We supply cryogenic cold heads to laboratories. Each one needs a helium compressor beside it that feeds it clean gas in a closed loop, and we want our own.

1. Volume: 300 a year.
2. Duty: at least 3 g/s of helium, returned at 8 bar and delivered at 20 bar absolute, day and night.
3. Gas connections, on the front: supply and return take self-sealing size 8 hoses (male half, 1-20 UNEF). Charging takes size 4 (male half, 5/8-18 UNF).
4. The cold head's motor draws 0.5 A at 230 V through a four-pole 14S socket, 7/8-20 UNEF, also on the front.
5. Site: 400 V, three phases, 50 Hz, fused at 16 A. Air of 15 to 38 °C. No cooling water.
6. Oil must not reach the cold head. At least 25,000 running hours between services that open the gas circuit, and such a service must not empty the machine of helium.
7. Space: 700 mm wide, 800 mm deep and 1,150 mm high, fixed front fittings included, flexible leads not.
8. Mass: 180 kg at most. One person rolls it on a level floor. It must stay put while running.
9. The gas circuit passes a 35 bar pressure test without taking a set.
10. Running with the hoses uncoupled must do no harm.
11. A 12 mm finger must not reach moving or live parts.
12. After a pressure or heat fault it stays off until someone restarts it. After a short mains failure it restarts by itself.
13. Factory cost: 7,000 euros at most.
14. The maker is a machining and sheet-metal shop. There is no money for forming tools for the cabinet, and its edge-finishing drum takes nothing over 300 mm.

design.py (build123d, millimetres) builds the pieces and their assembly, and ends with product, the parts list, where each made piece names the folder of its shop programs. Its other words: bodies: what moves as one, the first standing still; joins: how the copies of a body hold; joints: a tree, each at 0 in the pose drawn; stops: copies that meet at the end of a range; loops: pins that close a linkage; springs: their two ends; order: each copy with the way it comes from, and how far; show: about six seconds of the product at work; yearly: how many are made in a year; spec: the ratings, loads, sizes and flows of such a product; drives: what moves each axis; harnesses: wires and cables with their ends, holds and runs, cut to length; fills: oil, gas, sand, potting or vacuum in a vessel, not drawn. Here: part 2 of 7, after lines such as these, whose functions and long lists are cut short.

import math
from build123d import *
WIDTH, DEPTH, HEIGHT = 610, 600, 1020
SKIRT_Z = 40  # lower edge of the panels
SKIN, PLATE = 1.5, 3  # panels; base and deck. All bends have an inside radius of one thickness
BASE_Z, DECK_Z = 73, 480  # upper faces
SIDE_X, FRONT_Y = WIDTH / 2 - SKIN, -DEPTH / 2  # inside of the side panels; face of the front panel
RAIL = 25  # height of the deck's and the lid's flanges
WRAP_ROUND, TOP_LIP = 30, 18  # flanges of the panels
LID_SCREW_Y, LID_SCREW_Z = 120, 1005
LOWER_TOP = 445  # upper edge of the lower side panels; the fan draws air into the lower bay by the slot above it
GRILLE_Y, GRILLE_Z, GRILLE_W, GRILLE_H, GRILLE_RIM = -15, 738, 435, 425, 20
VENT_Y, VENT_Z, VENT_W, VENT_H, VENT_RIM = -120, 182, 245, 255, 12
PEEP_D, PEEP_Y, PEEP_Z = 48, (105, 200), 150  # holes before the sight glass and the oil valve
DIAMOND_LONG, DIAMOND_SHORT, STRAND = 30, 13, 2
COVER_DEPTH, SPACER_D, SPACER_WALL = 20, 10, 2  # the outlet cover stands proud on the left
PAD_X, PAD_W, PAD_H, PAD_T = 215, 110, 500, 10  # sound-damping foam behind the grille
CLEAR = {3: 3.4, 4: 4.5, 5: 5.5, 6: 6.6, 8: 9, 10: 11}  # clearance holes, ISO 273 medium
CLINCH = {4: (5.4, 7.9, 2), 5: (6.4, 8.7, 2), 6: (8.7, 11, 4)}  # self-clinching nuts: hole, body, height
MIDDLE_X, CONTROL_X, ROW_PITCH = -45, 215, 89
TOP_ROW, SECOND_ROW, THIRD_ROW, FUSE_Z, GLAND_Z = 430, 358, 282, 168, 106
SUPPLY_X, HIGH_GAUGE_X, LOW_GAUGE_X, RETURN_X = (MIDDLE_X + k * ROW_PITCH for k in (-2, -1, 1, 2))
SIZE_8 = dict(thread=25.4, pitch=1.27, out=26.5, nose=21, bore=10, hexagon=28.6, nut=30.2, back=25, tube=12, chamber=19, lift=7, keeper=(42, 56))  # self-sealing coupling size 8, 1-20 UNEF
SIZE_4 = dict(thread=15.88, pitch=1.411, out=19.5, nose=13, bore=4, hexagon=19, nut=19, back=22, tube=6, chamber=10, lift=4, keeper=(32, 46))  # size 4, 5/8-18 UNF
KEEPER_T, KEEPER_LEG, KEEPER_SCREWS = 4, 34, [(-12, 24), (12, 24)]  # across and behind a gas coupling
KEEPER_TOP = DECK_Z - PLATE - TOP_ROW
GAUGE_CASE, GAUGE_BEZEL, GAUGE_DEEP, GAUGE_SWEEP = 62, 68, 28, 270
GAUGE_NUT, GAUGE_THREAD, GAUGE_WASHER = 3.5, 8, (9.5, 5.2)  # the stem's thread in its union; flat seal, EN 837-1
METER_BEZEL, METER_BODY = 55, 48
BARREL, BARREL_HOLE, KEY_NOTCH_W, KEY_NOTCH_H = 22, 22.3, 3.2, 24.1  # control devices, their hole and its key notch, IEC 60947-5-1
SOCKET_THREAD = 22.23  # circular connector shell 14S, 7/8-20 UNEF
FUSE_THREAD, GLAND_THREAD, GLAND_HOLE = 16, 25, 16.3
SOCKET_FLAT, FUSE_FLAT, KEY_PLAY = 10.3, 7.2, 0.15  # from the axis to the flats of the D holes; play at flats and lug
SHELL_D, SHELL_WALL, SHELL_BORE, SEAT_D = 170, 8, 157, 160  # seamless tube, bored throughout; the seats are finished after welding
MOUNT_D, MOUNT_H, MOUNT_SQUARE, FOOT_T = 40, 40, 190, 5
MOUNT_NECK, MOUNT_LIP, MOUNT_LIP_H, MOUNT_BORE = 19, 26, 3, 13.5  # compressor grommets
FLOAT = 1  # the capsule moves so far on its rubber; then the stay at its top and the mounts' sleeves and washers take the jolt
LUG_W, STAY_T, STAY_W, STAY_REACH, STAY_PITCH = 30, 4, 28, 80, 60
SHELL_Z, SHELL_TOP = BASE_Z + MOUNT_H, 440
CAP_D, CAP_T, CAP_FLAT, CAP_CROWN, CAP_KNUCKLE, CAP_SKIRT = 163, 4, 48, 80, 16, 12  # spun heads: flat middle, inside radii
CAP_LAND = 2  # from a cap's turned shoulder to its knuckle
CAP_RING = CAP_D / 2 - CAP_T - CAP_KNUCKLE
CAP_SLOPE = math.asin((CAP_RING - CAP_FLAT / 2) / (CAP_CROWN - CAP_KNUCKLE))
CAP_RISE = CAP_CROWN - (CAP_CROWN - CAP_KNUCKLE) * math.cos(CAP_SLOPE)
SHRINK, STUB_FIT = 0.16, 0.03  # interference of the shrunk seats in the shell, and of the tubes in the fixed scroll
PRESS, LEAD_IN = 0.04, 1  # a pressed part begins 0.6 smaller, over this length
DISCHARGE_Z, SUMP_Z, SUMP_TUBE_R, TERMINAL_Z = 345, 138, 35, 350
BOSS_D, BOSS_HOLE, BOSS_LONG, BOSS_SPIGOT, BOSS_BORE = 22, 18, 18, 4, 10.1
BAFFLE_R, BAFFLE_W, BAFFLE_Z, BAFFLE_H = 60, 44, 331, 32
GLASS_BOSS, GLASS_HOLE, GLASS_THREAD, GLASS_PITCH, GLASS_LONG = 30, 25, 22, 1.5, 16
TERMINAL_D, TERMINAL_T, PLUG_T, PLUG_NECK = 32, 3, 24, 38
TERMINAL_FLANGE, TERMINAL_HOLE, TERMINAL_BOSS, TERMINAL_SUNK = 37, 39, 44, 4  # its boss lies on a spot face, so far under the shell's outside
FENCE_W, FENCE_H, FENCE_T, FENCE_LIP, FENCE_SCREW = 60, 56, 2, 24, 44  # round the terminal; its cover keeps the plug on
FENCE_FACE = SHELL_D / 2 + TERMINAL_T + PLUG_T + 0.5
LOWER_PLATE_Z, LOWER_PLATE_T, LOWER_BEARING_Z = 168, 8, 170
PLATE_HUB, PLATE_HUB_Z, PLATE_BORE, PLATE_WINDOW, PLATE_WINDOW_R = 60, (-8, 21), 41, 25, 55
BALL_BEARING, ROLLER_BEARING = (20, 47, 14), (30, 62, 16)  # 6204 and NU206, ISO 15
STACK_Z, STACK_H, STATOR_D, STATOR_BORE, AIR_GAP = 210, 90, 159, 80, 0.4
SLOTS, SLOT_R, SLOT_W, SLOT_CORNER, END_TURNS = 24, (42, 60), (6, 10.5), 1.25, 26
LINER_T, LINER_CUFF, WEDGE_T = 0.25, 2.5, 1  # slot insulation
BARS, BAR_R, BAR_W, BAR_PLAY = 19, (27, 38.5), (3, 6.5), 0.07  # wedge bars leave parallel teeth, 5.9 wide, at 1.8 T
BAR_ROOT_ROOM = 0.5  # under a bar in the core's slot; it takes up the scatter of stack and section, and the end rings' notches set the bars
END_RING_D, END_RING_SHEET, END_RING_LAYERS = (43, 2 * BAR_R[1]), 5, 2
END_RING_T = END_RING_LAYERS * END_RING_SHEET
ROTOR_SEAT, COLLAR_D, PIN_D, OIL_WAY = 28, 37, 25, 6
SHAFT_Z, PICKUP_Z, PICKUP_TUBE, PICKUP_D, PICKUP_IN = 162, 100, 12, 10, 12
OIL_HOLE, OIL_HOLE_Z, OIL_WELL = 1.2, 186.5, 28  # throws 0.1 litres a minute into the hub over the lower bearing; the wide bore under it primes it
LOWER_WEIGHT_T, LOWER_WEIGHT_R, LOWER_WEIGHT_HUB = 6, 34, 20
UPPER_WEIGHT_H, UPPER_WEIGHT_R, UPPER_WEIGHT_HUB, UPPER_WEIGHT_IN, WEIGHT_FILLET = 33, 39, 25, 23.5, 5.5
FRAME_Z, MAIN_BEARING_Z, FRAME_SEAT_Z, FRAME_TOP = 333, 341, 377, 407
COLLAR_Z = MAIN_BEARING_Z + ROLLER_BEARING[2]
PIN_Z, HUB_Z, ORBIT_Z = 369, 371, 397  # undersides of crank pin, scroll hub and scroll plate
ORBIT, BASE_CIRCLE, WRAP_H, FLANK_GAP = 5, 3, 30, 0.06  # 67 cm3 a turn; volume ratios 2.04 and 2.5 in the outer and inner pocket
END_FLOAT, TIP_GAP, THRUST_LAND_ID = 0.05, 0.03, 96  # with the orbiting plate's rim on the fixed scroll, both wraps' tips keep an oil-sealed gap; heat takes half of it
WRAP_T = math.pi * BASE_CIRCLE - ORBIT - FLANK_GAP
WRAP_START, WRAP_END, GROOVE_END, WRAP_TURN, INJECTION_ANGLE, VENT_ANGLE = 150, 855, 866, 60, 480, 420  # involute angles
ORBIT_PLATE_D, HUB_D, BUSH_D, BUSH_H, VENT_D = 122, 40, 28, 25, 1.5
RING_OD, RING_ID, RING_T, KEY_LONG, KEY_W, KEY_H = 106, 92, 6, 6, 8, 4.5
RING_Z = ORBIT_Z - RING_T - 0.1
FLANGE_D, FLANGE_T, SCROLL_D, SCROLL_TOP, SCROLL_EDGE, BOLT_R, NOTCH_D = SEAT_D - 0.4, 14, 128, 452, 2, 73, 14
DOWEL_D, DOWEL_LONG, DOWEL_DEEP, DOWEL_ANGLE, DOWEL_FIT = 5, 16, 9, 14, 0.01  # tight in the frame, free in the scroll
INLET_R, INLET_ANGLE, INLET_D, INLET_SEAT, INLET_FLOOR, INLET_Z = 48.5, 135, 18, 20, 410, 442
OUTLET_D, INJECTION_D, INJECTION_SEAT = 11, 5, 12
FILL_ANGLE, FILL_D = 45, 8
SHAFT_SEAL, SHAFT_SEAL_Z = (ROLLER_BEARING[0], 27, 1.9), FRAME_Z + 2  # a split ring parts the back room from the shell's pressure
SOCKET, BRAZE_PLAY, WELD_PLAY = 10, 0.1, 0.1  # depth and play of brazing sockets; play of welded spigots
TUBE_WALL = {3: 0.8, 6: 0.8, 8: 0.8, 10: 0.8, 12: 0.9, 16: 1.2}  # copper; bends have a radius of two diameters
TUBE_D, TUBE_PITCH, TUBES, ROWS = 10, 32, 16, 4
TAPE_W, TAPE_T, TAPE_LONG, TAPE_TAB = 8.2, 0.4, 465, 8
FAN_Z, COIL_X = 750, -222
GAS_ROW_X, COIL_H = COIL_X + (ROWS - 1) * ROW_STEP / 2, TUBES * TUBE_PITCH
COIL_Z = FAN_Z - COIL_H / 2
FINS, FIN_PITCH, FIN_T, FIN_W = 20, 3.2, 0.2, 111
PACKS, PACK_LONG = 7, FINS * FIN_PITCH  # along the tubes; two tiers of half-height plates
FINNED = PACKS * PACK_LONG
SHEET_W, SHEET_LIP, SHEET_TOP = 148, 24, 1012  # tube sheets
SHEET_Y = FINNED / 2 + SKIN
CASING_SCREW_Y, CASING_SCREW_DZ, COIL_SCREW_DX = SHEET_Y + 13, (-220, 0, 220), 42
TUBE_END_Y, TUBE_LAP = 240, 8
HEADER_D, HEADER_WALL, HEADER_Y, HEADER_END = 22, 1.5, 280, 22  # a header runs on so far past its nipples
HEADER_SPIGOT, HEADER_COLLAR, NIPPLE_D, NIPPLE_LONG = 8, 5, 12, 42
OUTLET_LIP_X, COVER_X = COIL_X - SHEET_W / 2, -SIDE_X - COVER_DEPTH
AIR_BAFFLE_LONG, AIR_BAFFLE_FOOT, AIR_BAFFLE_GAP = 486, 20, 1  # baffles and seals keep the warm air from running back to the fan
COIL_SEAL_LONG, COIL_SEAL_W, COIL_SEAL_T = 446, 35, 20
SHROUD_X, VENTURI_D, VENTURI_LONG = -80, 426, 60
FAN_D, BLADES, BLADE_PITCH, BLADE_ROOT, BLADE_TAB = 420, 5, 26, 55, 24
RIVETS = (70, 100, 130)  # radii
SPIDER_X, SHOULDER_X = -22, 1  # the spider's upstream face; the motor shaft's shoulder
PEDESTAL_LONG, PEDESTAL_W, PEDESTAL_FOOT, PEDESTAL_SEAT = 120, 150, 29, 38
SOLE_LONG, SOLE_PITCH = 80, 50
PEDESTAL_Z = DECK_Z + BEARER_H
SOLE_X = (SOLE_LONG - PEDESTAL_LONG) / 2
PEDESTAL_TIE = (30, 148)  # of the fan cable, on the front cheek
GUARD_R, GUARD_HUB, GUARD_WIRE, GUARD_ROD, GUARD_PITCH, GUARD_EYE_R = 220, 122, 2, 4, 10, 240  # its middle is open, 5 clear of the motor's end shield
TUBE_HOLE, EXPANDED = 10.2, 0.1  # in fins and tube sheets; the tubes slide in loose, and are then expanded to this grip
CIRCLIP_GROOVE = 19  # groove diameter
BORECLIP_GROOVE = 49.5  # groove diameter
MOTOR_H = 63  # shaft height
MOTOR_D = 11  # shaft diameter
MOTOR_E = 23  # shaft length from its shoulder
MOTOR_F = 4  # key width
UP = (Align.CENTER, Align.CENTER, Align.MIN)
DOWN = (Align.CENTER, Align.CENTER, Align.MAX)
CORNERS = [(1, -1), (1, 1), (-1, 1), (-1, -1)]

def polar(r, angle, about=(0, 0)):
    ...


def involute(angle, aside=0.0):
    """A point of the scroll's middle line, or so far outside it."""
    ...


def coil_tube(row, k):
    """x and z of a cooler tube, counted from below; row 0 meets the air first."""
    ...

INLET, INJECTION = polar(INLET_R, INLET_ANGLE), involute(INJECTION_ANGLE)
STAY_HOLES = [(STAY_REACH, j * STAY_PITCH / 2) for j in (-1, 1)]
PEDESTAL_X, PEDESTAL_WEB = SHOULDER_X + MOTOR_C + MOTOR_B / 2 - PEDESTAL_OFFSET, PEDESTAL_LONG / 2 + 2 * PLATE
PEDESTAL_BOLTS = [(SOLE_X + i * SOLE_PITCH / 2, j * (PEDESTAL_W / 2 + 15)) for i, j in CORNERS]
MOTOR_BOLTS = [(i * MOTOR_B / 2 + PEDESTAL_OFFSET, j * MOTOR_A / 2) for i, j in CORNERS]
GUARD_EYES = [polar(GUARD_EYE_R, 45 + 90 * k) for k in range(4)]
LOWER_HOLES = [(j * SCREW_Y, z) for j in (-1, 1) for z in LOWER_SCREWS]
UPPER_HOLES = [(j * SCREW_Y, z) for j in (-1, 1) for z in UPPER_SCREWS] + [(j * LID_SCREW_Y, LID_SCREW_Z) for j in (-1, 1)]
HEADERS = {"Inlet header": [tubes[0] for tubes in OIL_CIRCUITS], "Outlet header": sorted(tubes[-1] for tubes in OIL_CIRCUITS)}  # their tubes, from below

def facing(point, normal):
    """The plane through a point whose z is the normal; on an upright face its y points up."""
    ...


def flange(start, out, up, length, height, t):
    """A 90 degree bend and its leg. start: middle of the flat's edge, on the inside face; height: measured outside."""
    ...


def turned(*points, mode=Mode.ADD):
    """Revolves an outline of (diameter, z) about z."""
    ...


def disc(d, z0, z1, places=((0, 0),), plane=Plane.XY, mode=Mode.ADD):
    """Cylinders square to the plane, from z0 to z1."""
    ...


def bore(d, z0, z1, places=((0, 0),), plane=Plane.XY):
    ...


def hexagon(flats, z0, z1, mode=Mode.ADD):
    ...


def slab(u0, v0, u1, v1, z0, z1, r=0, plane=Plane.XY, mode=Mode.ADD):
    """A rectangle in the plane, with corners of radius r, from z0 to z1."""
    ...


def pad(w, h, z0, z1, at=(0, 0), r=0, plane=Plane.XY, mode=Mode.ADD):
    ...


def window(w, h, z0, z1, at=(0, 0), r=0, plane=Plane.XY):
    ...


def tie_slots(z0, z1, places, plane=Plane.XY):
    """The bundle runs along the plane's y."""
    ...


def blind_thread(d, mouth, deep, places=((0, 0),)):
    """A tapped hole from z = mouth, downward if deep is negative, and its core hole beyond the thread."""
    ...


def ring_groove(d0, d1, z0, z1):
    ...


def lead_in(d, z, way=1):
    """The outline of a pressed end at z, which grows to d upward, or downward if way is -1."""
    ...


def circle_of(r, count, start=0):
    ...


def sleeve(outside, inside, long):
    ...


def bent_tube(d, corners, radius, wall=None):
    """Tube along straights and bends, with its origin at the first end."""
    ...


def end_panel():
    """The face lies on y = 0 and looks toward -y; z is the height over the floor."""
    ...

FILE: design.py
FRONT_HOLES = [  # diameter, x, z
    (SIZE_8["thread"] + 0.6, SUPPLY_X, TOP_ROW), (SIZE_8["thread"] + 0.6, RETURN_X, TOP_ROW),
    (GAUGE_CASE + 1, HIGH_GAUGE_X, TOP_ROW), (GAUGE_CASE + 1, LOW_GAUGE_X, TOP_ROW),
    (22.5, MIDDLE_X, SECOND_ROW), (16.5, MIDDLE_X, THIRD_ROW), (FUSE_THREAD + 0.3, MIDDLE_X, FUSE_Z),
    (BARREL_HOLE, CONTROL_X, TOP_ROW), (METER_BODY + 0.5, CONTROL_X, SECOND_ROW), (BARREL_HOLE, CONTROL_X, THIRD_ROW), (GLAND_THREAD + 0.5, CONTROL_X, GLAND_Z),
]


def make_front_panel():
    with BuildPart() as panel:
        end_panel()
        with BuildSketch(Plane.XZ):
            for d, x, z in FRONT_HOLES:
                with Locations((x, z)):
                    Circle(d / 2)
            with Locations((CONTROL_X, THIRD_ROW)):  # the main switch's key notch
                Rectangle(KEY_NOTCH_W, KEY_NOTCH_H - BARREL_HOLE / 2, align=(Align.CENTER, Align.MIN))
            with Locations((MIDDLE_X, SECOND_ROW + SOCKET_FLAT), (MIDDLE_X, FUSE_Z + FUSE_FLAT)):  # flats for socket and fuse holder
                Rectangle(SOCKET_THREAD, SKIN, align=(Align.CENTER, Align.MIN), mode=Mode.SUBTRACT)
        extrude(amount=-SKIN, mode=Mode.SUBTRACT)
    return panel.part


def make_coupling_keeper():
    """Welded behind the panel and screwed to the deck, it takes the spanner's torque and the hose's pull off the pipe"""
    (wide, high), bend = SIZE_8["keeper"], KEEPER_TOP - 2 * KEEPER_T
    with BuildPart() as bracket:
        slab(-wide / 2, -high / 2, wide / 2, bend, 0, KEEPER_T)
        fillet(bracket.edges().filter_by(Axis.Z).group_by(Axis.Y)[0], 5)
        flange((0, bend, KEEPER_T), (0, 1, 0), (0, 0, 1), wide, KEEPER_LEG, KEEPER_T)
        hexagon(SIZE_8["hexagon"] + 0.6, 0, KEEPER_T, Mode.SUBTRACT)
        bore(5, -KEEPER_TOP, KEEPER_T - KEEPER_TOP, KEEPER_SCREWS, Plane.XZ)  # M5
    return bracket.part


def make_charge_keeper():
    """Welded behind the panel, it holds the coupling's hexagon against the hose's spanner"""
    with BuildPart() as plate:
        pad(*SIZE_4["keeper"], 0, PLATE, r=5)
        hexagon(SIZE_4["hexagon"] + 0.6, 0, PLATE, Mode.SUBTRACT)
    return plate.part


def make_rear_panel():
    with BuildPart() as panel:
        end_panel()
    return panel.part


def make_lid():
    half, reach = SIDE_X - 2 * SKIN, DEPTH / 2 - WRAP_ROUND - 1
    with BuildPart() as lid:
        pad(2 * SIDE_X, DEPTH, -SKIN, 0, r=2 * SKIN)
        for way in (-1, 1):
            slab(way * half, -reach, way * SIDE_X, reach, -SKIN, 0, mode=Mode.SUBTRACT)
            flange((way * half, 0, -SKIN), (way, 0, 0), (0, 0, -1), 2 * reach, RAIL, SKIN)
        for i, j in CORNERS:  # bend reliefs
            slab(i * (half - SKIN), j * reach, i * SIDE_X, j * (reach + SKIN), -SKIN, 0, mode=Mode.SUBTRACT)
        bore(CLINCH[5][0], -SIDE_X, SIDE_X, [(j * LID_SCREW_Y, LID_SCREW_Z - HEIGHT) for j in (-1, 1)], Plane.YZ)
    return lid.part


def side_panel(z0, z1, holes):
    """A flat cover as seen from the right: its x is the cabinet's y, its y the height."""
    slab(SKIN - DEPTH / 2, z0, DEPTH / 2 - SKIN, z1, 0, SKIN, 1)
    bore(CLEAR[5] + 0.5, 0, SKIN, holes)


def make_intake_panel():
    with BuildPart() as panel:
        side_panel(DECK_Z, HEIGHT, UPPER_HOLES)
        window(GRILLE_W, GRILLE_H, 0, SKIN, (GRILLE_Y, GRILLE_Z), 3)
    return panel.part


def lower_panel(inward):
    """Between the posts its upper edge is folded in to a ledge; inward is the sign of z."""
    reach, fold = DEPTH / 2 - WRAP_ROUND - 2 * SKIN, LOWER_TOP - 2 * SKIN
    side_panel(SKIRT_Z, LOWER_TOP, LOWER_HOLES)
    slab(-reach, fold, reach, LOWER_TOP, 0, SKIN, mode=Mode.SUBTRACT)
    for way in (-1, 1):
        slab(way * reach, fold - SKIN, way * (reach + SKIN), LOWER_TOP, 0, SKIN, mode=Mode.SUBTRACT)  # bend relief
    flange((0, fold, SKIN if inward > 0 else 0), (0, 1, 0), (0, 0, inward), 2 * reach, TOP_LIP, SKIN)
    window(VENT_W, VENT_H, 0, SKIN, (VENT_Y, VENT_Z), 3)


def make_lower_right_panel():
    with BuildPart() as panel:
        lower_panel(-1)
        bore(PEEP_D, 0, SKIN, [(y, PEEP_Z) for y in PEEP_Y])
    return panel.part


def make_lower_left_panel():
    with BuildPart() as panel:
        lower_panel(1)
    return panel.part


def diamonds(along, across):
    """The corners of every opening in a field of mesh; the diamonds' long way is x."""
    shrink = 1 - STRAND * math.hypot(1 / DIAMOND_LONG, 1 / DIAMOND_SHORT)
    a, b = shrink * DIAMOND_LONG / 2, shrink * DIAMOND_SHORT / 2
    columns, rows = int(along / DIAMOND_LONG), int(across / DIAMOND_SHORT)
    middles = [(i * DIAMOND_LONG / 2, j * DIAMOND_SHORT / 2) for i in range(-columns, columns + 1) for j in range(-rows, rows + 1) if (i + j) % 2 == 0]
    return [[(x + a, y), (x, y + b), (x - a, y), (x, y - b)] for x, y in middles]


def mesh(along, across, rim):
    with BuildPart() as sheet:
        rim_line = Wire.make_rect(along + 2 * rim, across + 2 * rim)
        extrude(Face(rim_line, [Wire.make_polygon(corners) for corners in diamonds(along, across)]), amount=SKIN, dir=(0, 0, 1), clean=False)
    return sheet.part


def make_grille_mesh():
    return mesh(GRILLE_W, GRILLE_H, GRILLE_RIM)


def make_vent_mesh():
    return mesh(VENT_H, VENT_W, VENT_RIM)


def make_grille_frame():
    with BuildPart() as frame:
        pad(GRILLE_W + 2 * GRILLE_RIM, GRILLE_H + 2 * GRILLE_RIM, 0, SKIN, r=2)
        window(GRILLE_W, GRILLE_H, 0, SKIN, r=3)
    return frame.part


def make_outlet_cover():
    """A shallow pan that lies as the side panels do, with its face on z = 0."""
    half, low, high = DEPTH / 2 - 2 * SKIN, DECK_Z + 2 * SKIN, HEIGHT - 2 * SKIN
    with BuildPart() as cover:
        slab(-half, low, half, high, 0, SKIN)
        for way, edge in ((-1, low), (1, high)):
            flange((way * half, (low + high) / 2, SKIN), (way, 0, 0), (0, 0, 1), high - low, COVER_DEPTH, SKIN)
            flange((0, edge, SKIN), (0, way, 0), (0, 0, 1), 2 * half, COVER_DEPTH, SKIN)
        window(GRILLE_W, GRILLE_H, 0, SKIN, (0, FAN_Z), 3)
        bore(CLEAR[5] + 0.5, 0, SKIN, UPPER_HOLES)
    return cover.part


def make_cover_spacer():
    return sleeve(SPACER_D, SPACER_D - 2 * SPACER_WALL, COVER_DEPTH - SKIN)


def make_foam_pad():
    with BuildPart() as foam:
        Box(PAD_W, PAD_H, PAD_T, align=UP)
    return foam.part


CLAMP_Z = GAUGE_DEEP + 0.5
UNION_DEEP = CLAMP_Z + SKIN + GAUGE_NUT + 0.5


def make_gauge_clamp():
    """A stirrup whose legs press on the panel's back; a nut on the gauge's stem draws it up"""
    half = GAUGE_CASE / 2 + 3
    with BuildPart() as clamp:
        Box(2 * half, 22, SKIN, align=DOWN)
        Hole(13.5 / 2)
        for way in (-1, 1):
            flange((way * half, 0, 0), (way, 0, 0), (0, 0, 1), 22, CLAMP_Z, SKIN)
    return clamp.part


# ======================================================================== Cooler and fan
def coil_holes(tubes, z0):
    return [(x - COIL_X, z - z0) for row in range(ROWS) for x, z in (coil_tube(row, k) for k in range(tubes))]


def make_fin_pack():
    """Half the coil's height: plates with drawn collars, into which the tubes are expanded."""
    holes = coil_holes(TUBES // 2, COIL_Z)
    with BuildPart() as pack:
        with Locations(*[(0, 0, k * FIN_PITCH) for k in range(FINS)]):
            Box(FIN_W, COIL_H / 2, FIN_T, align=(Align.CENTER, Align.MIN, Align.MIN))
        disc(TUBE_HOLE + 2 * FIN_T, 0, PACK_LONG, holes)
        bore(TUBE_HOLE, 0, PACK_LONG, holes)
    return pack.part


def make_front_tube_sheet():
    """Stands on the deck at y = 0; the fins lie against z = 0."""
    half, high = SHEET_W / 2 - 2 * SKIN, SHEET_TOP - DECK_Z
    with BuildPart() as sheet:
        slab(-half, 2 * SKIN, half, high, 0, SKIN)
        flange((0, 2 * SKIN, SKIN), (0, -1, 0), (0, 0, 1), 2 * half, SHEET_LIP, SKIN)
        for way in (-1, 1):
            flange((way * half, high / 2 + SKIN, SKIN), (way, 0, 0), (0, 0, 1), high - 2 * SKIN, SHEET_LIP, SKIN)
        bore(TUBE_HOLE, 0, SKIN, coil_holes(TUBES, DECK_Z))
        lip = CASING_SCREW_Y - FINNED / 2
        bore(CLINCH[6][0], -SKIN, 0, [(way * COIL_SCREW_DX, lip) for way in (-1, 1)], Plane.XZ)
        bore(CLINCH[5][0], -SHEET_W / 2, SHEET_W / 2, [(FAN_Z - DECK_Z + dz, lip) for dz in CASING_SCREW_DZ], Plane.YZ)
    return sheet.part


def make_rear_tube_sheet():
    with BuildPart() as sheet:
        add(make_front_tube_sheet())
        mirror(about=Plane.YZ, mode=Mode.REPLACE)
    return sheet.part


def make_air_baffle():
    """An angle from the tube sheet's lip to the outlet cover; its screws lie on x = 0."""
    with BuildPart() as baffle:
        pad(AIR_BAFFLE_FOOT, AIR_BAFFLE_LONG, 0, SKIN)
        flange((AIR_BAFFLE_FOOT / 2, 0, SKIN), (1, 0, 0), (0, 0, 1), AIR_BAFFLE_LONG, OUTLET_LIP_X - COVER_X - SKIN - AIR_BAFFLE_GAP, SKIN)
        bore(CLEAR[5] + 0.5, 0, SKIN, [(0, dz) for dz in CASING_SCREW_DZ])
    return baffle.part


def make_coil_seal():
    """At its free thickness; the fins press it in by a third."""
    with BuildPart() as seal:
        Box(COIL_SEAL_W, COIL_SEAL_LONG, COIL_SEAL_T, align=UP)
    return seal.part


HAIRPIN_LEG, EXPANDED_BORE = TUBE_END_Y + SHEET_Y + 4 + TUBE_PITCH / 2, 8.75
HAIRPIN_CORNERS = [(0, 0, 0), (0, -HAIRPIN_LEG, 0), (0, -HAIRPIN_LEG, TUBE_PITCH), (0, 0, TUBE_PITCH)]


def hairpin_blank():
    return bent_tube(TUBE_D, HAIRPIN_CORNERS, TUBE_PITCH / 2)


def make_hairpin():
    """As expanded in the coil by water pressure; the ends, held in the seals, keep the tube's size."""
    legs, span = [(0, 0), (0, TUBE_PITCH)], (TUBE_END_Y - SHEET_Y - 2, TUBE_END_Y + SHEET_Y + 2)
    with BuildPart() as hairpin:
        add(hairpin_blank())
        disc(TUBE_HOLE + EXPANDED, *span, legs, Plane.XZ)
        bore(EXPANDED_BORE, *span, legs, Plane.XZ)
    return hairpin.part


def make_turbulator():
    """Its tab is wedged into the tube's mouth; the twist is left out"""
    with BuildPart() as tape:
        pad(TAPE_W, TAPE_T, -TAPE_LONG, 0)
        pad(TUBE_D - 2 * TUBE_WALL[TUBE_D] + PRESS, TAPE_T, -TAPE_TAB, 0)
    return tape.part


def make_return_bend():
    reach, ends = TUBE_PITCH / 2 + 2, [(0, 0), (0, TUBE_PITCH)]
    with BuildPart() as bend:
        add(bent_tube(TUBE_D, [(0, 0, 0), (0, reach, 0), (0, reach, TUBE_PITCH), (0, 0, TUBE_PITCH)], TUBE_PITCH / 2))
        disc(TUBE_D + 1.6, -1.5, TUBE_LAP, ends, Plane.XZ)
        bore(TUBE_D + BRAZE_PLAY, 0, TUBE_LAP, ends, Plane.XZ)
        bore(TUBE_D - 2 * TUBE_WALL[TUBE_D], -1.5, 0, ends, Plane.XZ)
    return bend.part


HEADER_BORE = HEADER_D - 2 * HEADER_WALL
HEADER_STOPPER = [*lead_in(HEADER_BORE - BRAZE_PLAY, -HEADER_SPIGOT), (HEADER_BORE - BRAZE_PLAY, 0), (HEADER_D, 0), (HEADER_D, HEADER_COLLAR)]


def header_ports(name):
    """The heights of its nipples over the lowest."""
    return [(k - HEADERS[name][0][1]) * TUBE_PITCH for _, k in HEADERS[name]]


def oil_header(name):
    """Its nipples leave toward -y."""
    ports = header_ports(name)
    with BuildPart() as tube:
        disc(HEADER_D, -HEADER_END, ports[-1] + HEADER_END)
        bore(HEADER_BORE, -HEADER_END, ports[-1] + HEADER_END)
        bore(NIPPLE_D + BRAZE_PLAY, 0, HEADER_D, [(0, z) for z in ports], Plane.XZ)
    return tube.part


def make_inlet_header():
    return oil_header("Inlet header")


def make_outlet_header():
    return oil_header("Outlet header")


def make_header_plug():
    with BuildPart() as plug:
        turned((0, -HEADER_SPIGOT), *HEADER_STOPPER, (0, HEADER_COLLAR))
    return plug.part


def make_header_reducer():
    with BuildPart() as reducer:
        add(make_header_plug())
        Hole(port_bore(NIPPLE_D) / 2)
        bore(NIPPLE_D + BRAZE_PLAY, HEADER_COLLAR - SOCKET, HEADER_COLLAR)
    return reducer.part


def make_header_nipple():
    """Slips over a hairpin's end."""
    return sleeve(NIPPLE_D, NIPPLE_D - 2 * TUBE_WALL[NIPPLE_D], NIPPLE_LONG)


def make_fan_shroud():
    """A box open toward the coil; the face's outside lies on z = 0, which points upstream."""
    half, high, deep = SHEET_Y - 2 * SKIN, COIL_H / 2 - 2 * SKIN, SHROUD_X - COIL_X - SHEET_W / 2
    with BuildPart() as shroud:
        Box(2 * half, 2 * high, SKIN, align=DOWN)
        for way in (-1, 1):
            flange((way * half, 0, -SKIN), (way, 0, 0), (0, 0, -1), 2 * high, deep - 2 * SKIN, SKIN)
            flange((way * SHEET_Y, 0, 2 * SKIN - deep), (0, 0, -1), (way, 0, 0), 2 * high, SHEET_LIP, SKIN)
            flange((0, way * high, -SKIN), (0, way, 0), (0, 0, -1), 2 * half, SHROUD_X - COIL_X - FIN_W / 2 - 1, SKIN)
        bore(VENTURI_D + 2 * SKIN + 0.2, -SKIN, 0)
        bore(CLINCH[5][0], -SKIN, 0, GUARD_EYES)
        bore(CLEAR[5] + 0.5, -deep, SKIN - deep, [(way * CASING_SCREW_Y, dz) for way in (-1, 1) for dz in CASING_SCREW_DZ])
    return shroud.part


def make_fan_ring():
    return sleeve(VENTURI_D + 2 * SKIN, VENTURI_D, VENTURI_LONG)  # rolled, with a butt weld


def make_motor_pedestal():
    """A channel on end: its web, upstream, braces the cheeks and lets the air through a window."""
    high, half, web = FAN_Z - MOTOR_H - PEDESTAL_Z, PEDESTAL_W / 2, PEDESTAL_WEB
    with BuildPart() as pedestal:
        pad(2 * (half - 2 * PLATE), high - 4 * PLATE, web, web + PLATE, (0, high / 2), plane=Plane.YZ)
        window(PEDESTAL_W - 50, high - 70, web, web + PLATE, (0, high / 2), 15, Plane.YZ)
        for way in (-1, 1):
            flange((web, way * (half - 2 * PLATE), high / 2), (0, way, 0), (-1, 0, 0), high - 4 * PLATE, PEDESTAL_LONG + 3 * PLATE, PLATE)
            flange((0, way * (half - PLATE), high - 2 * PLATE), (0, 0, 1), (0, -way, 0), PEDESTAL_LONG, PEDESTAL_SEAT, PLATE)
            flange((SOLE_X, way * half, 2 * PLATE), (0, 0, -1), (0, way, 0), SOLE_LONG, PEDESTAL_FOOT, PLATE)
        bore(CLEAR[6], 0, PLATE, PEDESTAL_BOLTS)
        bore(CLEAR[6], high - PLATE, high, MOTOR_BOLTS)
        tie_slots(half - PLATE, half, [PEDESTAL_TIE], Plane.XZ)
    return pedestal.part


def make_fan_guard():
    """A basket of wire rings, welded to four legs; z = 0 is the shroud's face."""
    face, rim, lap = SHOULDER_X - SHROUD_X + GUARD_WIRE / 2, GUARD_R - GUARD_WIRE // 2, (GUARD_WIRE + GUARD_ROD) / 2 - 0.5
    rings = [(r, face) for r in (*range(GUARD_HUB // 2 + GUARD_WIRE, rim, GUARD_PITCH), rim)] + [(rim, face - k * GUARD_PITCH) for k in (1, 2, 3)]
    eye = (CLEAR[5] + GUARD_ROD) / 2
    with BuildPart() as leg:
        with BuildLine(Plane.XZ) as path:
            FilletPolyline((GUARD_HUB / 2, face + lap), (rim + lap, face + lap), (rim + lap, GUARD_ROD / 2 + 0.1), (GUARD_EYE_R - eye, GUARD_ROD / 2 + 0.1), radius=GUARD_ROD)
        with BuildSketch(Plane(path.line @ 0, z_dir=path.line % 0)):
            Circle(GUARD_ROD / 2)
        sweep()
    with BuildPart() as guard:
        with BuildSketch(Plane.XZ):
            with Locations(*rings):
                Circle(GUARD_WIRE / 2)
        revolve()
        with PolarLocations(0, len(GUARD_EYES), 45):
            add(leg.part)
        disc(CLEAR[5] + 2 * GUARD_ROD, 0, GUARD_ROD, GUARD_EYES)
        bore(CLEAR[5], 0, GUARD_ROD, GUARD_EYES)
    return guard.part


FAN_HUB_D, HUB_SPIGOT, HUB_NOSE, HUB_LONG, HUB_BORE, KEYWAY_TOP = 35, 22, 8, SHOULDER_X - SPIDER_X, MOTOR_D + 0.02, MOTOR_D / 2 + 1.8


def make_fan_hub():
    """z runs downstream from the motor shaft's shoulder."""
    spigot, tip = HUB_SPIGOT - 0.1, HUB_LONG + HUB_NOSE
    with BuildPart() as hub:
        turned((HUB_BORE, 1.5), (HUB_BORE + 1, 1), (FAN_HUB_D, 1), (FAN_HUB_D, HUB_LONG), (spigot, HUB_LONG), (spigot, tip - 1), (spigot - 2, tip), (HUB_BORE, tip))
        slab(-MOTOR_F / 2, 0, MOTOR_F / 2, KEYWAY_TOP, 0, tip, mode=Mode.SUBTRACT)  # keyway, DIN 6885
        bore(5, -FAN_HUB_D / 2, -MOTOR_D / 2, [(0, MOTOR_E / 2)], Plane.XZ)  # M5 set screw on the key
    return hub.part


RIVET_PLACES = [(r, BLADE_TAB / 2) for r in RIVETS]


def make_fan_spider():
    with BuildPart() as spider:
        with BuildSketch():
            Circle(BLADE_ROOT - 5)
            with PolarLocations(0, BLADES):
                RectangleRounded(RIVETS[-1] + 15, BLADE_TAB, 5, align=(Align.MIN, Align.MIN))
                with Locations(*RIVET_PLACES):
                    Circle(5.1 / 2, mode=Mode.SUBTRACT)
            Circle(HUB_SPIGOT / 2, mode=Mode.SUBTRACT)
        extrude(amount=PLATE)
    return spider.part


BLADE_BEND = 2 * SKIN
BLADE_OUTLINE = [(BLADE_ROOT, 0), (FAN_D / 2 - 2, 0), (FAN_D / 2 - 4, 40), (FAN_D / 2 - 18, 90), (FAN_D / 2 - 42, 135), (BLADE_ROOT, 45)]  # along and from the bend


def make_fan_blade():
    """A riveting tab along the leading edge, and the paddle bent downstream from it."""
    hinge = Axis((0, 0, SKIN + BLADE_BEND), (-1, 0, 0))
    tip = BLADE_OUTLINE[1][0]
    with BuildPart() as blade:
        with BuildSketch() as tab:
            Polygon((BLADE_ROOT, 0), (tip, 0), (tip, BLADE_TAB), (BLADE_ROOT, BLADE_TAB), align=None)
            fillet(tab.vertices().group_by(Axis.Y)[-1], 8)
            with Locations(*RIVET_PLACES):
                Circle(5.1 / 2, mode=Mode.SUBTRACT)
        extrude(amount=SKIN)
        revolve(blade.faces().sort_by(Axis.Y)[0], hinge, BLADE_PITCH)
        with BuildSketch(mode=Mode.PRIVATE) as paddle:
            Polygon(*[(x, -s) for x, s in reversed(BLADE_OUTLINE)], align=None)
            fillet(paddle.vertices().filter_by(lambda v: v.Y < -1), 25)
        extrude(paddle.sketch.rotate(hinge, BLADE_PITCH), amount=SKIN)
    return blade.part


# ======================================================================== Capsule
def radial(angle, z):
    """The plane that looks outward from the z axis at that angle and height."""
    return facing((0, 0, z), (*polar(1, angle), 0))


SHELL_H = SHELL_TOP - SHELL_Z
SHELL_STEPS = [z - SHELL_Z for z in (LOWER_PLATE_Z + LOWER_PLATE_T, STACK_Z + STACK_H, FRAME_SEAT_Z)]  # shoulders for bearing plate, stator and frame
SHELL_LOW_BORE = [(SEAT_D + 1, 0), (SEAT_D, 2), (SEAT_D, SHELL_STEPS[0]), (STATOR_D, SHELL_STEPS[0]), (STATOR_D, SHELL_STEPS[1]), (SHELL_BORE, SHELL_STEPS[1])]
SHELL_HIGH_BORE = [(SEAT_D + 1, SHELL_H), (SEAT_D, SHELL_H - 2), (SEAT_D, SHELL_STEPS[2]), (SHELL_BORE, SHELL_STEPS[2])]
SHELL_PORTS = [(BOSS_HOLE, 90, DISCHARGE_Z), (BOSS_HOLE, 90, SUMP_Z), (GLASS_HOLE, 0, PEEP_Z), (FILL_D + BRAZE_PLAY, FILL_ANGLE, PEEP_Z)]


def make_capsule_shell():
    with BuildPart() as shell:
        turned((SHELL_D, SHELL_H), (SHELL_D, 0), *SHELL_LOW_BORE, *reversed(SHELL_HIGH_BORE))
        for d, angle, z in SHELL_PORTS:
            bore(d, 0, SHELL_D, plane=radial(angle, z - SHELL_Z))
        for d, floor in ((TERMINAL_HOLE, 0), (TERMINAL_BOSS, SHELL_D / 2 - TERMINAL_SUNK)):
            bore(d, floor, SHELL_D, plane=radial(0, TERMINAL_Z - SHELL_Z))
    return shell.part


def make_terminal_boss():
    """The terminal's flange is resistance-welded to its flat inner face, and the pressure holds it there."""
    return sleeve(TERMINAL_BOSS - WELD_PLAY, TERMINAL_D, TERMINAL_SUNK + TERMINAL_T)


def make_oil_baffle():
    """A hood over the gas outlet, with its corners and rim welded tight: the gas must turn upward to leave, and drops its oil."""
    half, wall, roof, inside = BAFFLE_W / 2, SHELL_BORE / 2 - 0.1, BAFFLE_H - SKIN, BAFFLE_R + SKIN
    flat, near, far, under_bends = half - 2 * SKIN, inside + SKIN, math.sqrt(wall**2 - half**2) - 0.05, roof - 2 * SKIN
    with BuildPart() as baffle:
        slab(near, -flat, wall + 1, flat, roof, BAFFLE_H)
        Cylinder(wall, BAFFLE_H, align=UP, mode=Mode.INTERSECT)
        flange((near, 0, roof), (-1, 0, 0), (0, 0, -1), 2 * flat, BAFFLE_H, SKIN)
        slab(BAFFLE_R, SKIN - half, inside, half - SKIN, 0, under_bends)
        for way in (-1, 1):
            flange(((near + far) / 2, way * flat, roof), (0, way, 0), (0, 0, -1), far - near, BAFFLE_H, SKIN)
            slab(inside + 2 * WELD_PLAY, way * (half - SKIN), near, way * half, 0, under_bends)
    return baffle.part


FENCE_SCREWS = circle_of(FENCE_SCREW, 2)


def make_terminal_fence():
    """A hood on the shell, open below for the cable. The origin lies on the capsule's axis, level with the roof's underside."""
    half, outside, face = FENCE_W / 2 - 2 * FENCE_T, SHELL_D + WELD_PLAY, FENCE_FACE - 2 * FENCE_T
    root, middle = math.sqrt(outside**2 / 4 - half**2), FENCE_T - FENCE_H / 2
    with BuildPart() as fence:
        slab(root, -half, face, half, 0, FENCE_T)
        bore(outside, 0, FENCE_T)
        for way in (-1, 1):
            flange(((root + face) / 2, way * half, 0), (0, way, 0), (0, 0, -1), face - root, FENCE_H, FENCE_T)
            flange((face, way * FENCE_W / 2, middle), (1, 0, 0), (0, way, 0), FENCE_H / 2, FENCE_LIP, FENCE_T)
        bore(CLINCH[4][0], face, FENCE_FACE, FENCE_SCREWS, radial(0, middle))
    return fence.part

def make_terminal_cover():
    with BuildPart() as cover:
        pad(FENCE_W + 2 * (FENCE_LIP - FENCE_T), FENCE_H, 0, FENCE_T, r=6)
        bore(CLEAR[4] + 0.5, 0, FENCE_T, FENCE_SCREWS)
    return cover.part


def cap():
    """A head whose turned spigot goes into the shell up to a shoulder; the knuckle begins at z = 0."""
    with BuildSketch(Plane.XZ) as wall:
        with BuildLine():
            Line((CAP_D / 2 - CAP_T, -CAP_SKIRT), (CAP_D / 2, -CAP_SKIRT))
            for t in (0, CAP_T):
                r = CAP_KNUCKLE + t
                blend = CAP_RING + r * math.sin(CAP_SLOPE), r * math.cos(CAP_SLOPE)
                Line((CAP_RING + r, -CAP_SKIRT), (CAP_RING + r, 0))
                RadiusArc((CAP_RING + r, 0), blend, -r)
                RadiusArc(blend, (CAP_FLAT / 2, CAP_RISE + t), -CAP_CROWN - t)
                Line((CAP_FLAT / 2, CAP_RISE + t), (0, CAP_RISE + t))
            Line((0, CAP_RISE), (0, CAP_RISE + CAP_T))
        make_face()
    revolve(wall.sketch, Axis.Z)
    ring_groove(SEAT_D - WELD_PLAY, SHELL_D, -CAP_SKIRT, -CAP_LAND)


def make_lower_cap():
    with BuildPart() as head:
        cap()
    return head.part


CAP_PORTS = [(INLET_SEAT + 0.25, INLET), (INJECTION_SEAT + 0.25, INJECTION)]


def make_upper_cap():
    with BuildPart() as head:
        cap()
        for d, place in CAP_PORTS:
            bore(d, 0, CAP_CROWN, [place])
    return head.part


def make_lifting_lug():
    with BuildPart() as lug:
        with BuildSketch() as outline:
            Rectangle(LUG_W, 27, align=(Align.CENTER, Align.MIN))
            fillet(outline.vertices().group_by(Axis.Y)[-1], 12)
            with Locations((0, 13)):
                Circle(7, mode=Mode.SUBTRACT)
        extrude(amount=FOOT_T)
    return lug.part


def make_capsule_stay():
    """Set central round the lifting lug, it touches only in a jolt."""
    with BuildPart() as stay:
        slab(-STAY_W, -STAY_W / 2, STAY_REACH, STAY_W / 2, 0, STAY_T, 5)
        pad(STAY_W, STAY_PITCH + STAY_W, 0, STAY_T, (STAY_REACH, 0), 5)
        window(LUG_W + 2 * FLOAT, FOOT_T + 2 * FLOAT, 0, STAY_T, r=FLOAT)
        bore(8, 0, STAY_T, STAY_HOLES)  # M6, with room to set it
    return stay.part


def make_capsule_foot():
    with BuildPart() as foot:
        with BuildSketch():
            Circle(SHELL_D / 2 + 16)
            for angle in (45, -45):
                SlotCenterToCenter(MOUNT_SQUARE * math.sqrt(2), MOUNT_D + 4, rotation=angle)
            Circle(SHELL_D / 2 + 0.1, mode=Mode.SUBTRACT)
            with GridLocations(MOUNT_SQUARE, MOUNT_SQUARE, 2, 2):
                Circle(MOUNT_NECK / 2, mode=Mode.SUBTRACT)
        extrude(amount=FOOT_T)
    return foot.part


def make_pipe_boss():
    with BuildPart() as boss:
        Cylinder(BOSS_D / 2, BOSS_LONG, align=UP)
        Cylinder((BOSS_HOLE - WELD_PLAY) / 2, BOSS_SPIGOT, align=DOWN)
        Hole(BOSS_BORE / 2)
        bore(12 + BRAZE_PLAY, BOSS_LONG - SOCKET, BOSS_LONG)
    return boss.part


def make_sight_glass_boss():
    with BuildPart() as boss:
        Cylinder(GLASS_BOSS / 2, GLASS_LONG, align=UP)
        Cylinder((GLASS_HOLE - WELD_PLAY) / 2, BOSS_SPIGOT, align=DOWN)
        Hole((GLASS_THREAD - GLASS_PITCH) / 2)
        bore(GLASS_THREAD, BOSS_SPIGOT, GLASS_LONG)  # M22 x 1.5
    return boss.part


def slot(inset, start):
    """One stator slot along +x, so far inside its walls, from that radius outward."""
    (r0, r1), (w0, w1) = SLOT_R, SLOT_W
    slope = (w1 - w0) / (r1 - r0) / 2
    near, far = (w0 / 2 + slope * (r - r0) - inset * math.hypot(1, slope) for r in (start, r1 - inset))
    with BuildSketch(mode=Mode.PRIVATE) as outline:
        Polygon((start, -near), (r1 - inset, -far), (r1 - inset, far), (start, near), align=None)
        fillet(outline.vertices().group_by(Axis.X)[-1], SLOT_CORNER - inset)
    return outline.sketch


def slots(shape, z):
    with BuildSketch(Plane.XY.offset(z)) as pattern:
        with PolarLocations(0, SLOTS):
            add(shape)
    return pattern.sketch


def make_stator_core(stock=0):
    with BuildPart() as core:
        with BuildSketch():
            Circle((STATOR_D + SHRINK + stock) / 2)
            Circle(STATOR_BORE / 2, mode=Mode.SUBTRACT)
            with PolarLocations(STATOR_BORE / 2 + 1, SLOTS):
                Rectangle(4, 2.5, mode=Mode.SUBTRACT)  # slot mouths
            with PolarLocations(STATOR_D / 2 + 6, 6, 30):
                Circle(11, mode=Mode.SUBTRACT)  # oil runs down here
        extrude(amount=STACK_H)
        extrude(slots(slot(0, SLOT_R[0]), 0), amount=STACK_H, mode=Mode.SUBTRACT)
    return core.part


def make_stator_winding():
    """Two poles in star, 47 conductors of 1.3 a slot."""
    inside, outside = 2 * SLOT_R[0] - 1, 136
    with BuildPart() as winding:
        for z0, z1 in ((-END_TURNS, -3), (STACK_H + 3, STACK_H + END_TURNS)):
            turned((inside, z0), (outside, z0), (outside, z1), (inside, z1))
        fillet(winding.edges().filter_by(GeomType.CIRCLE).group_by(SortBy.RADIUS)[-1], 8)
        extrude(slots(slot(LINER_T + 0.03, SLOT_R[0] + WEDGE_T), -3), amount=STACK_H + 6)
    return winding.part


LINER_LONG, WEDGE_W = STACK_H + 2 * LINER_CUFF, SLOT_W[0] - 2 * LINER_T


def make_slot_liner():
    with BuildPart() as liner:
        extrude(slot(0, SLOT_R[0]), amount=LINER_LONG)
        extrude(slot(LINER_T, SLOT_R[0]), amount=LINER_LONG, mode=Mode.SUBTRACT)
    return liner.part


def make_slot_wedge():
    with BuildPart() as wedge:
        pad(WEDGE_T, WEDGE_W, 0, LINER_LONG)
    return wedge.part


def bar_outline(play=0, under=0):
    """The section of the bar that lies along +x from the rotor's axis; its slot has play at flanks and top, and room under the root."""
    (root, top), (narrow, wide) = BAR_R, BAR_W
    return [(root - under, -narrow / 2 - play), (top + play, -wide / 2 - play), (top + play, wide / 2 + play), (root - under, narrow / 2 + play)]


def bar_slots(deep, under):
    with BuildSketch() as pattern:
        with PolarLocations(0, BARS):
            Polygon(*bar_outline(BAR_PLAY, under), align=None)
    extrude(pattern.sketch, amount=deep, mode=Mode.SUBTRACT)


def make_rotor_core(stock=0):
    with BuildPart() as core:
        Cylinder((STATOR_BORE + stock) / 2 - AIR_GAP, STACK_H, align=UP)
        Hole((ROTOR_SEAT - stock) / 2)
        bar_slots(STACK_H, BAR_ROOT_ROOM)
    return core.part


BAR_LONG = STACK_H + 2 * END_RING_T


def make_rotor_bar():
    with BuildPart() as bar:
        with BuildSketch():
            Polygon(*bar_outline(), align=None)
        extrude(amount=BAR_LONG)
    return bar.part


def make_rotor_end_ring():
    """One layer; the bars' ends are brazed into its notches."""
    with BuildPart() as ring:
        Cylinder(END_RING_D[1] / 2, END_RING_SHEET, align=UP)
        Hole(END_RING_D[0] / 2)
        bar_slots(END_RING_SHEET, BAR_PLAY)
    return ring.part


LOW_SEAT, MAIN_SEAT, SEAL_LAND, PIN = BALL_BEARING[0] + 0.01, ROLLER_BEARING[0] + 0.015, ROLLER_BEARING[0] - 0.1, PIN_D - 0.05  # seats k5 and m5
SHAFT_GROOVE, SHAFT_SHOULDER, SHAFT_STACK, SHAFT_MAIN, SHAFT_COLLAR, SHAFT_PIN, SHAFT_LONG = (
    z - SHAFT_Z for z in (LOWER_BEARING_Z, LOWER_BEARING_Z + BALL_BEARING[2], STACK_Z + STACK_H, MAIN_BEARING_Z, COLLAR_Z, PIN_Z, ORBIT_Z - 2))
SHAFT_STEPS = [(LOW_SEAT - 2, 0), (LOW_SEAT, 1), (LOW_SEAT, SHAFT_SHOULDER), *lead_in(ROTOR_SEAT + PRESS, SHAFT_SHOULDER), (ROTOR_SEAT + PRESS, SHAFT_STACK),
               (SEAL_LAND, SHAFT_STACK), (SEAL_LAND, SHAFT_MAIN - LEAD_IN), (MAIN_SEAT, SHAFT_MAIN), (MAIN_SEAT, SHAFT_COLLAR),
               (COLLAR_D + PRESS, SHAFT_COLLAR), (COLLAR_D + PRESS, SHAFT_PIN)]
CIRCLIP_SLOT, OIL_FLAT, FLAT_LAND, PICKUP_SEAT = 1.3, 0.3, 3, PICKUP_IN + 1
SEAL_FLOOR, SEAL_SLOT, SEAL_GROOVE = SHAFT_SEAL[1] - 0.4, 2, SHAFT_SEAL_Z - SHAFT_Z
UNDERCUT_D, UNDERCUT_W = 29.4, 2  # relief for the grinding wheel at the collar


def make_crankshaft():
    """The pin stands at +x. Oil rises through the middle, runs down the pin's flat through the bush, and falls on the main bearing; a cross hole feeds the lower one."""
    with BuildPart() as shaft:
        turned((0, 0), *SHAFT_STEPS, (0, SHAFT_PIN))
        disc(PIN, SHAFT_PIN, SHAFT_LONG, [(ORBIT, 0)])
        chamfer(shaft.edges().group_by(Axis.Z)[-1], 1)
        slab(-PIN, PIN / 2 - OIL_FLAT, PIN, PIN, SHAFT_PIN + FLAT_LAND, SHAFT_LONG, mode=Mode.SUBTRACT)
        ring_groove(CIRCLIP_GROOVE, LOW_SEAT, SHAFT_GROOVE - CIRCLIP_SLOT, SHAFT_GROOVE)  # DIN 471
        ring_groove(SEAL_FLOOR, MAIN_SEAT, SEAL_GROOVE, SEAL_GROOVE + SEAL_SLOT)
        ring_groove(UNDERCUT_D, COLLAR_D, SHAFT_COLLAR - UNDERCUT_W, SHAFT_COLLAR)
        bore(OIL_WAY, 0, SHAFT_LONG)
        bore(PICKUP_D - 0.2, 0, OIL_WELL)
        bore(OIL_HOLE, 0, ROTOR_SEAT, plane=radial(0, OIL_HOLE_Z - SHAFT_Z))
        bore(PICKUP_D, 0, PICKUP_SEAT)
    return shaft.part


PICKUP_SHOULDER = SHAFT_Z - PICKUP_Z
PICKUP_SPIGOT = [*lead_in(PICKUP_D + PRESS, PICKUP_SHOULDER + PICKUP_IN, -1), (PICKUP_D + PRESS, PICKUP_SHOULDER)]


def make_oil_pickup():
    with BuildPart() as pickup:
        turned((OIL_WAY, PICKUP_SHOULDER + PICKUP_IN), *PICKUP_SPIGOT, (PICKUP_TUBE, PICKUP_SHOULDER), (PICKUP_TUBE, 0), (OIL_WAY, 0))
    return pickup.part


UPPER_HUB_H, LOWER_WEIGHT_H = PIN_Z - COLLAR_Z - 2, LOWER_WEIGHT_T + END_RING_T + 2


def half_disc(r, hub, high, keep):
    """Half a disc, blended into a whole hub."""
    with BuildSketch() as outline:
        Circle(r)
        split(bisect_by=Plane.YZ, keep=keep)
        Circle(hub)
        fillet([v for v in outline.vertices() if abs(v.X) < 0.001 and abs(v.Y) < r - 1], WEIGHT_FILLET)
    extrude(outline.sketch, amount=high)


def make_upper_counterweight():
    """7.9 kg mm, opposite the pin; its rim runs round the scroll's hub."""
    with BuildPart() as weight:
        half_disc(UPPER_WEIGHT_R, UPPER_WEIGHT_HUB, UPPER_WEIGHT_H, Keep.BOTTOM)
        bore(2 * UPPER_WEIGHT_IN, UPPER_HUB_H, UPPER_WEIGHT_H)
        slab(0, -UPPER_WEIGHT_R, UPPER_WEIGHT_R, UPPER_WEIGHT_R, UPPER_HUB_H, UPPER_WEIGHT_H, mode=Mode.SUBTRACT)
        Hole(COLLAR_D / 2)
    return weight.part


def make_lower_counterweight():
    """1 kg mm, on the pin's side; its neck stops against the rotor."""
    with BuildPart() as weight:
        half_disc(LOWER_WEIGHT_R, LOWER_WEIGHT_HUB, LOWER_WEIGHT_T, Keep.TOP)
        Cylinder(LOWER_WEIGHT_HUB, LOWER_WEIGHT_H, align=UP)
        Hole(ROTOR_SEAT / 2)
    return weight.part


PLATE_FLOOR = LOWER_BEARING_Z - LOWER_PLATE_Z
PLATE_GROOVE, BORECLIP_SLOT = PLATE_FLOOR + BALL_BEARING[2], 1.85
PLATE_SEAT_D = BALL_BEARING[1] + 0.015  # seat G6: the shell's grip closes it by 0.022; fits and a warm shaft leave 5 to 21 um of the C4 clearance
PLATE_SEAT = [(BALL_BEARING[1] + 1, PLATE_HUB_Z[1]), (PLATE_SEAT_D, PLATE_HUB_Z[1] - LEAD_IN), (PLATE_SEAT_D, PLATE_FLOOR), (PLATE_BORE, PLATE_FLOOR), (PLATE_BORE, PLATE_HUB_Z[0])]
PLATE_WINDOWS = circle_of(PLATE_WINDOW_R, 6)


def make_lower_bearing_plate():
    with BuildPart() as plate:
        turned(*PLATE_SEAT, *[(PLATE_HUB, z) for z in PLATE_HUB_Z])
        turned((PLATE_HUB, 0), (SEAT_D + SHRINK, 0), (SEAT_D + SHRINK, LOWER_PLATE_T), (PLATE_HUB, LOWER_PLATE_T))
        ring_groove(BALL_BEARING[1], BORECLIP_GROOVE, PLATE_GROOVE, PLATE_GROOVE + BORECLIP_SLOT)  # DIN 472
        bore(PLATE_WINDOW, 0, LOWER_PLATE_T, PLATE_WINDOWS)
    return plate.part


KEY_R, KEY_RUN, KEY_SLOT, KEY_DEEP = (RING_OD + RING_ID) / 4, 2 * ORBIT + 9, KEY_W + 0.06, KEY_H + 0.5
NOTCHES = circle_of(SEAT_D / 2, 6, 90)[1:]  # none over the gas outlet
SCROLL_BOLTS, DOWELS = circle_of(BOLT_R, 6), circle_of(BOLT_R, 2, DOWEL_ANGLE)


def key_slots(angle, z0, z1):
    with BuildSketch(Plane.XY.offset(z0)) as slots:
        with PolarLocations(KEY_R, 2, angle):
            SlotCenterToCenter(KEY_RUN, KEY_SLOT)
    extrude(slots.sketch, amount=z1 - z0, mode=Mode.SUBTRACT)


FRAME_SEAT, FRAME_HUB, BACK_ROOM, RECESS_D = ROLLER_BEARING[1] - 0.015, 84, 82, ORBIT_PLATE_D + 2 * ORBIT + 2  # seat M6; fits and a warm shaft leave 9 to 34 um of the C3 clearance
THRUST_Z, RING_FLOOR, RING_ROOM, BOLT_DEEP = ORBIT_Z - 0.03, RING_Z - 0.05 - FRAME_TOP, RING_OD + 2, 13
FRAME_OUTSIDE, FRAME_INSIDE = ([(d, z - FRAME_TOP) for d, z in outline] for outline in (
    [(FRAME_HUB - 2, FRAME_Z), (FRAME_HUB, FRAME_Z + 1), (FRAME_HUB, FRAME_Z + 15), (98, FRAME_Z + 15), (104, FRAME_SEAT_Z - 4), (112, FRAME_SEAT_Z)],
    [(RECESS_D, FRAME_TOP), (RECESS_D, THRUST_Z), (BACK_ROOM, THRUST_Z), (BACK_ROOM, COLLAR_Z), (FRAME_SEAT + 0.6, COLLAR_Z), (FRAME_SEAT, COLLAR_Z - LEAD_IN), (FRAME_SEAT, MAIN_BEARING_Z),
     (55, MAIN_BEARING_Z), (55, MAIN_BEARING_Z - 1), (SHAFT_SEAL[0] + 1, MAIN_BEARING_Z - 1), (SHAFT_SEAL[0], MAIN_BEARING_Z - 1 - LEAD_IN), (SHAFT_SEAL[0], FRAME_Z)]))


def make_main_frame():
    """z = 0 is the face under the fixed scroll. The room behind the orbiting scroll stands at a middle pressure."""
    with BuildPart() as frame:
        turned(*FRAME_OUTSIDE, (SEAT_D + SHRINK, FRAME_SEAT_Z - FRAME_TOP), (SEAT_D + SHRINK, 0), *FRAME_INSIDE)
        with BuildSketch():
            SlotCenterToCenter(2 * ORBIT, RING_ROOM)
        extrude(amount=RING_FLOOR, mode=Mode.SUBTRACT)
        key_slots(0, RING_FLOOR - KEY_DEEP, 0)
        bore(NOTCH_D, FRAME_SEAT_Z - FRAME_TOP, 0, NOTCHES)  # gas passes down here
        blind_thread(6, 0, -BOLT_DEEP, SCROLL_BOLTS)
        bore(DOWEL_D - 0.2, -DOWEL_DEEP - 1, 0, DOWELS)
        bore(DOWEL_D - DOWEL_FIT, -DOWEL_DEEP, 0, DOWELS)
    return frame.part


def make_oldham_ring():
    with BuildPart() as ring:
        Cylinder(RING_OD / 2, RING_T, align=UP)
        Hole(RING_ID / 2)
        with PolarLocations(KEY_R, 2):  # keys in the frame
            Box(KEY_LONG, KEY_W, KEY_H, align=DOWN)
        with Locations((0, 0, RING_T)), PolarLocations(KEY_R, 2, 90):  # keys in the scroll
            Box(KEY_LONG, KEY_W, KEY_H, align=UP)
    return ring.part


def flank(aside, end, start=WRAP_START):
    """An involute flank as three-point arcs of about 15 degrees."""
    count = 2 * round(abs(end - start) / 15)
    points = [involute(start + k * (end - start) / count, aside) for k in range(count + 1)]
    return [points[k:k + 3] for k in range(0, count, 2)]


def band(width, end):
    """The arcs round a band on the scroll's middle line, anticlockwise: outer flank, far end, inner flank, nose."""
    def nose(angle, way):
        return [involute(angle, way * width / 2), polar(way * width / 2, angle + WRAP_TURN, involute(angle)), involute(angle, -way * width / 2)]

    return [*flank(width / 2, end), nose(end, 1), *flank(-width / 2, WRAP_START, end), nose(WRAP_START, -1)]


def spiral(width, end, z):
    with BuildSketch(Plane.XY.offset(z)) as outline:
        with BuildLine():
            for arc in band(width, end):
                ThreePointArc(*arc)
        make_face()
    return outline.sketch


ORBIT_PLATE_T, HUB_END, VENT = FRAME_TOP - END_FLOAT - ORBIT_Z, HUB_Z - ORBIT_Z, involute(VENT_ANGLE, WRAP_T / 2 + VENT_D)
WRAP_FLOOR = ORBIT_PLATE_T - TIP_GAP
BUSH_SEAT = [(BUSH_D + 0.8, HUB_END), (BUSH_D, HUB_END + LEAD_IN), (BUSH_D, HUB_END + BUSH_H)]
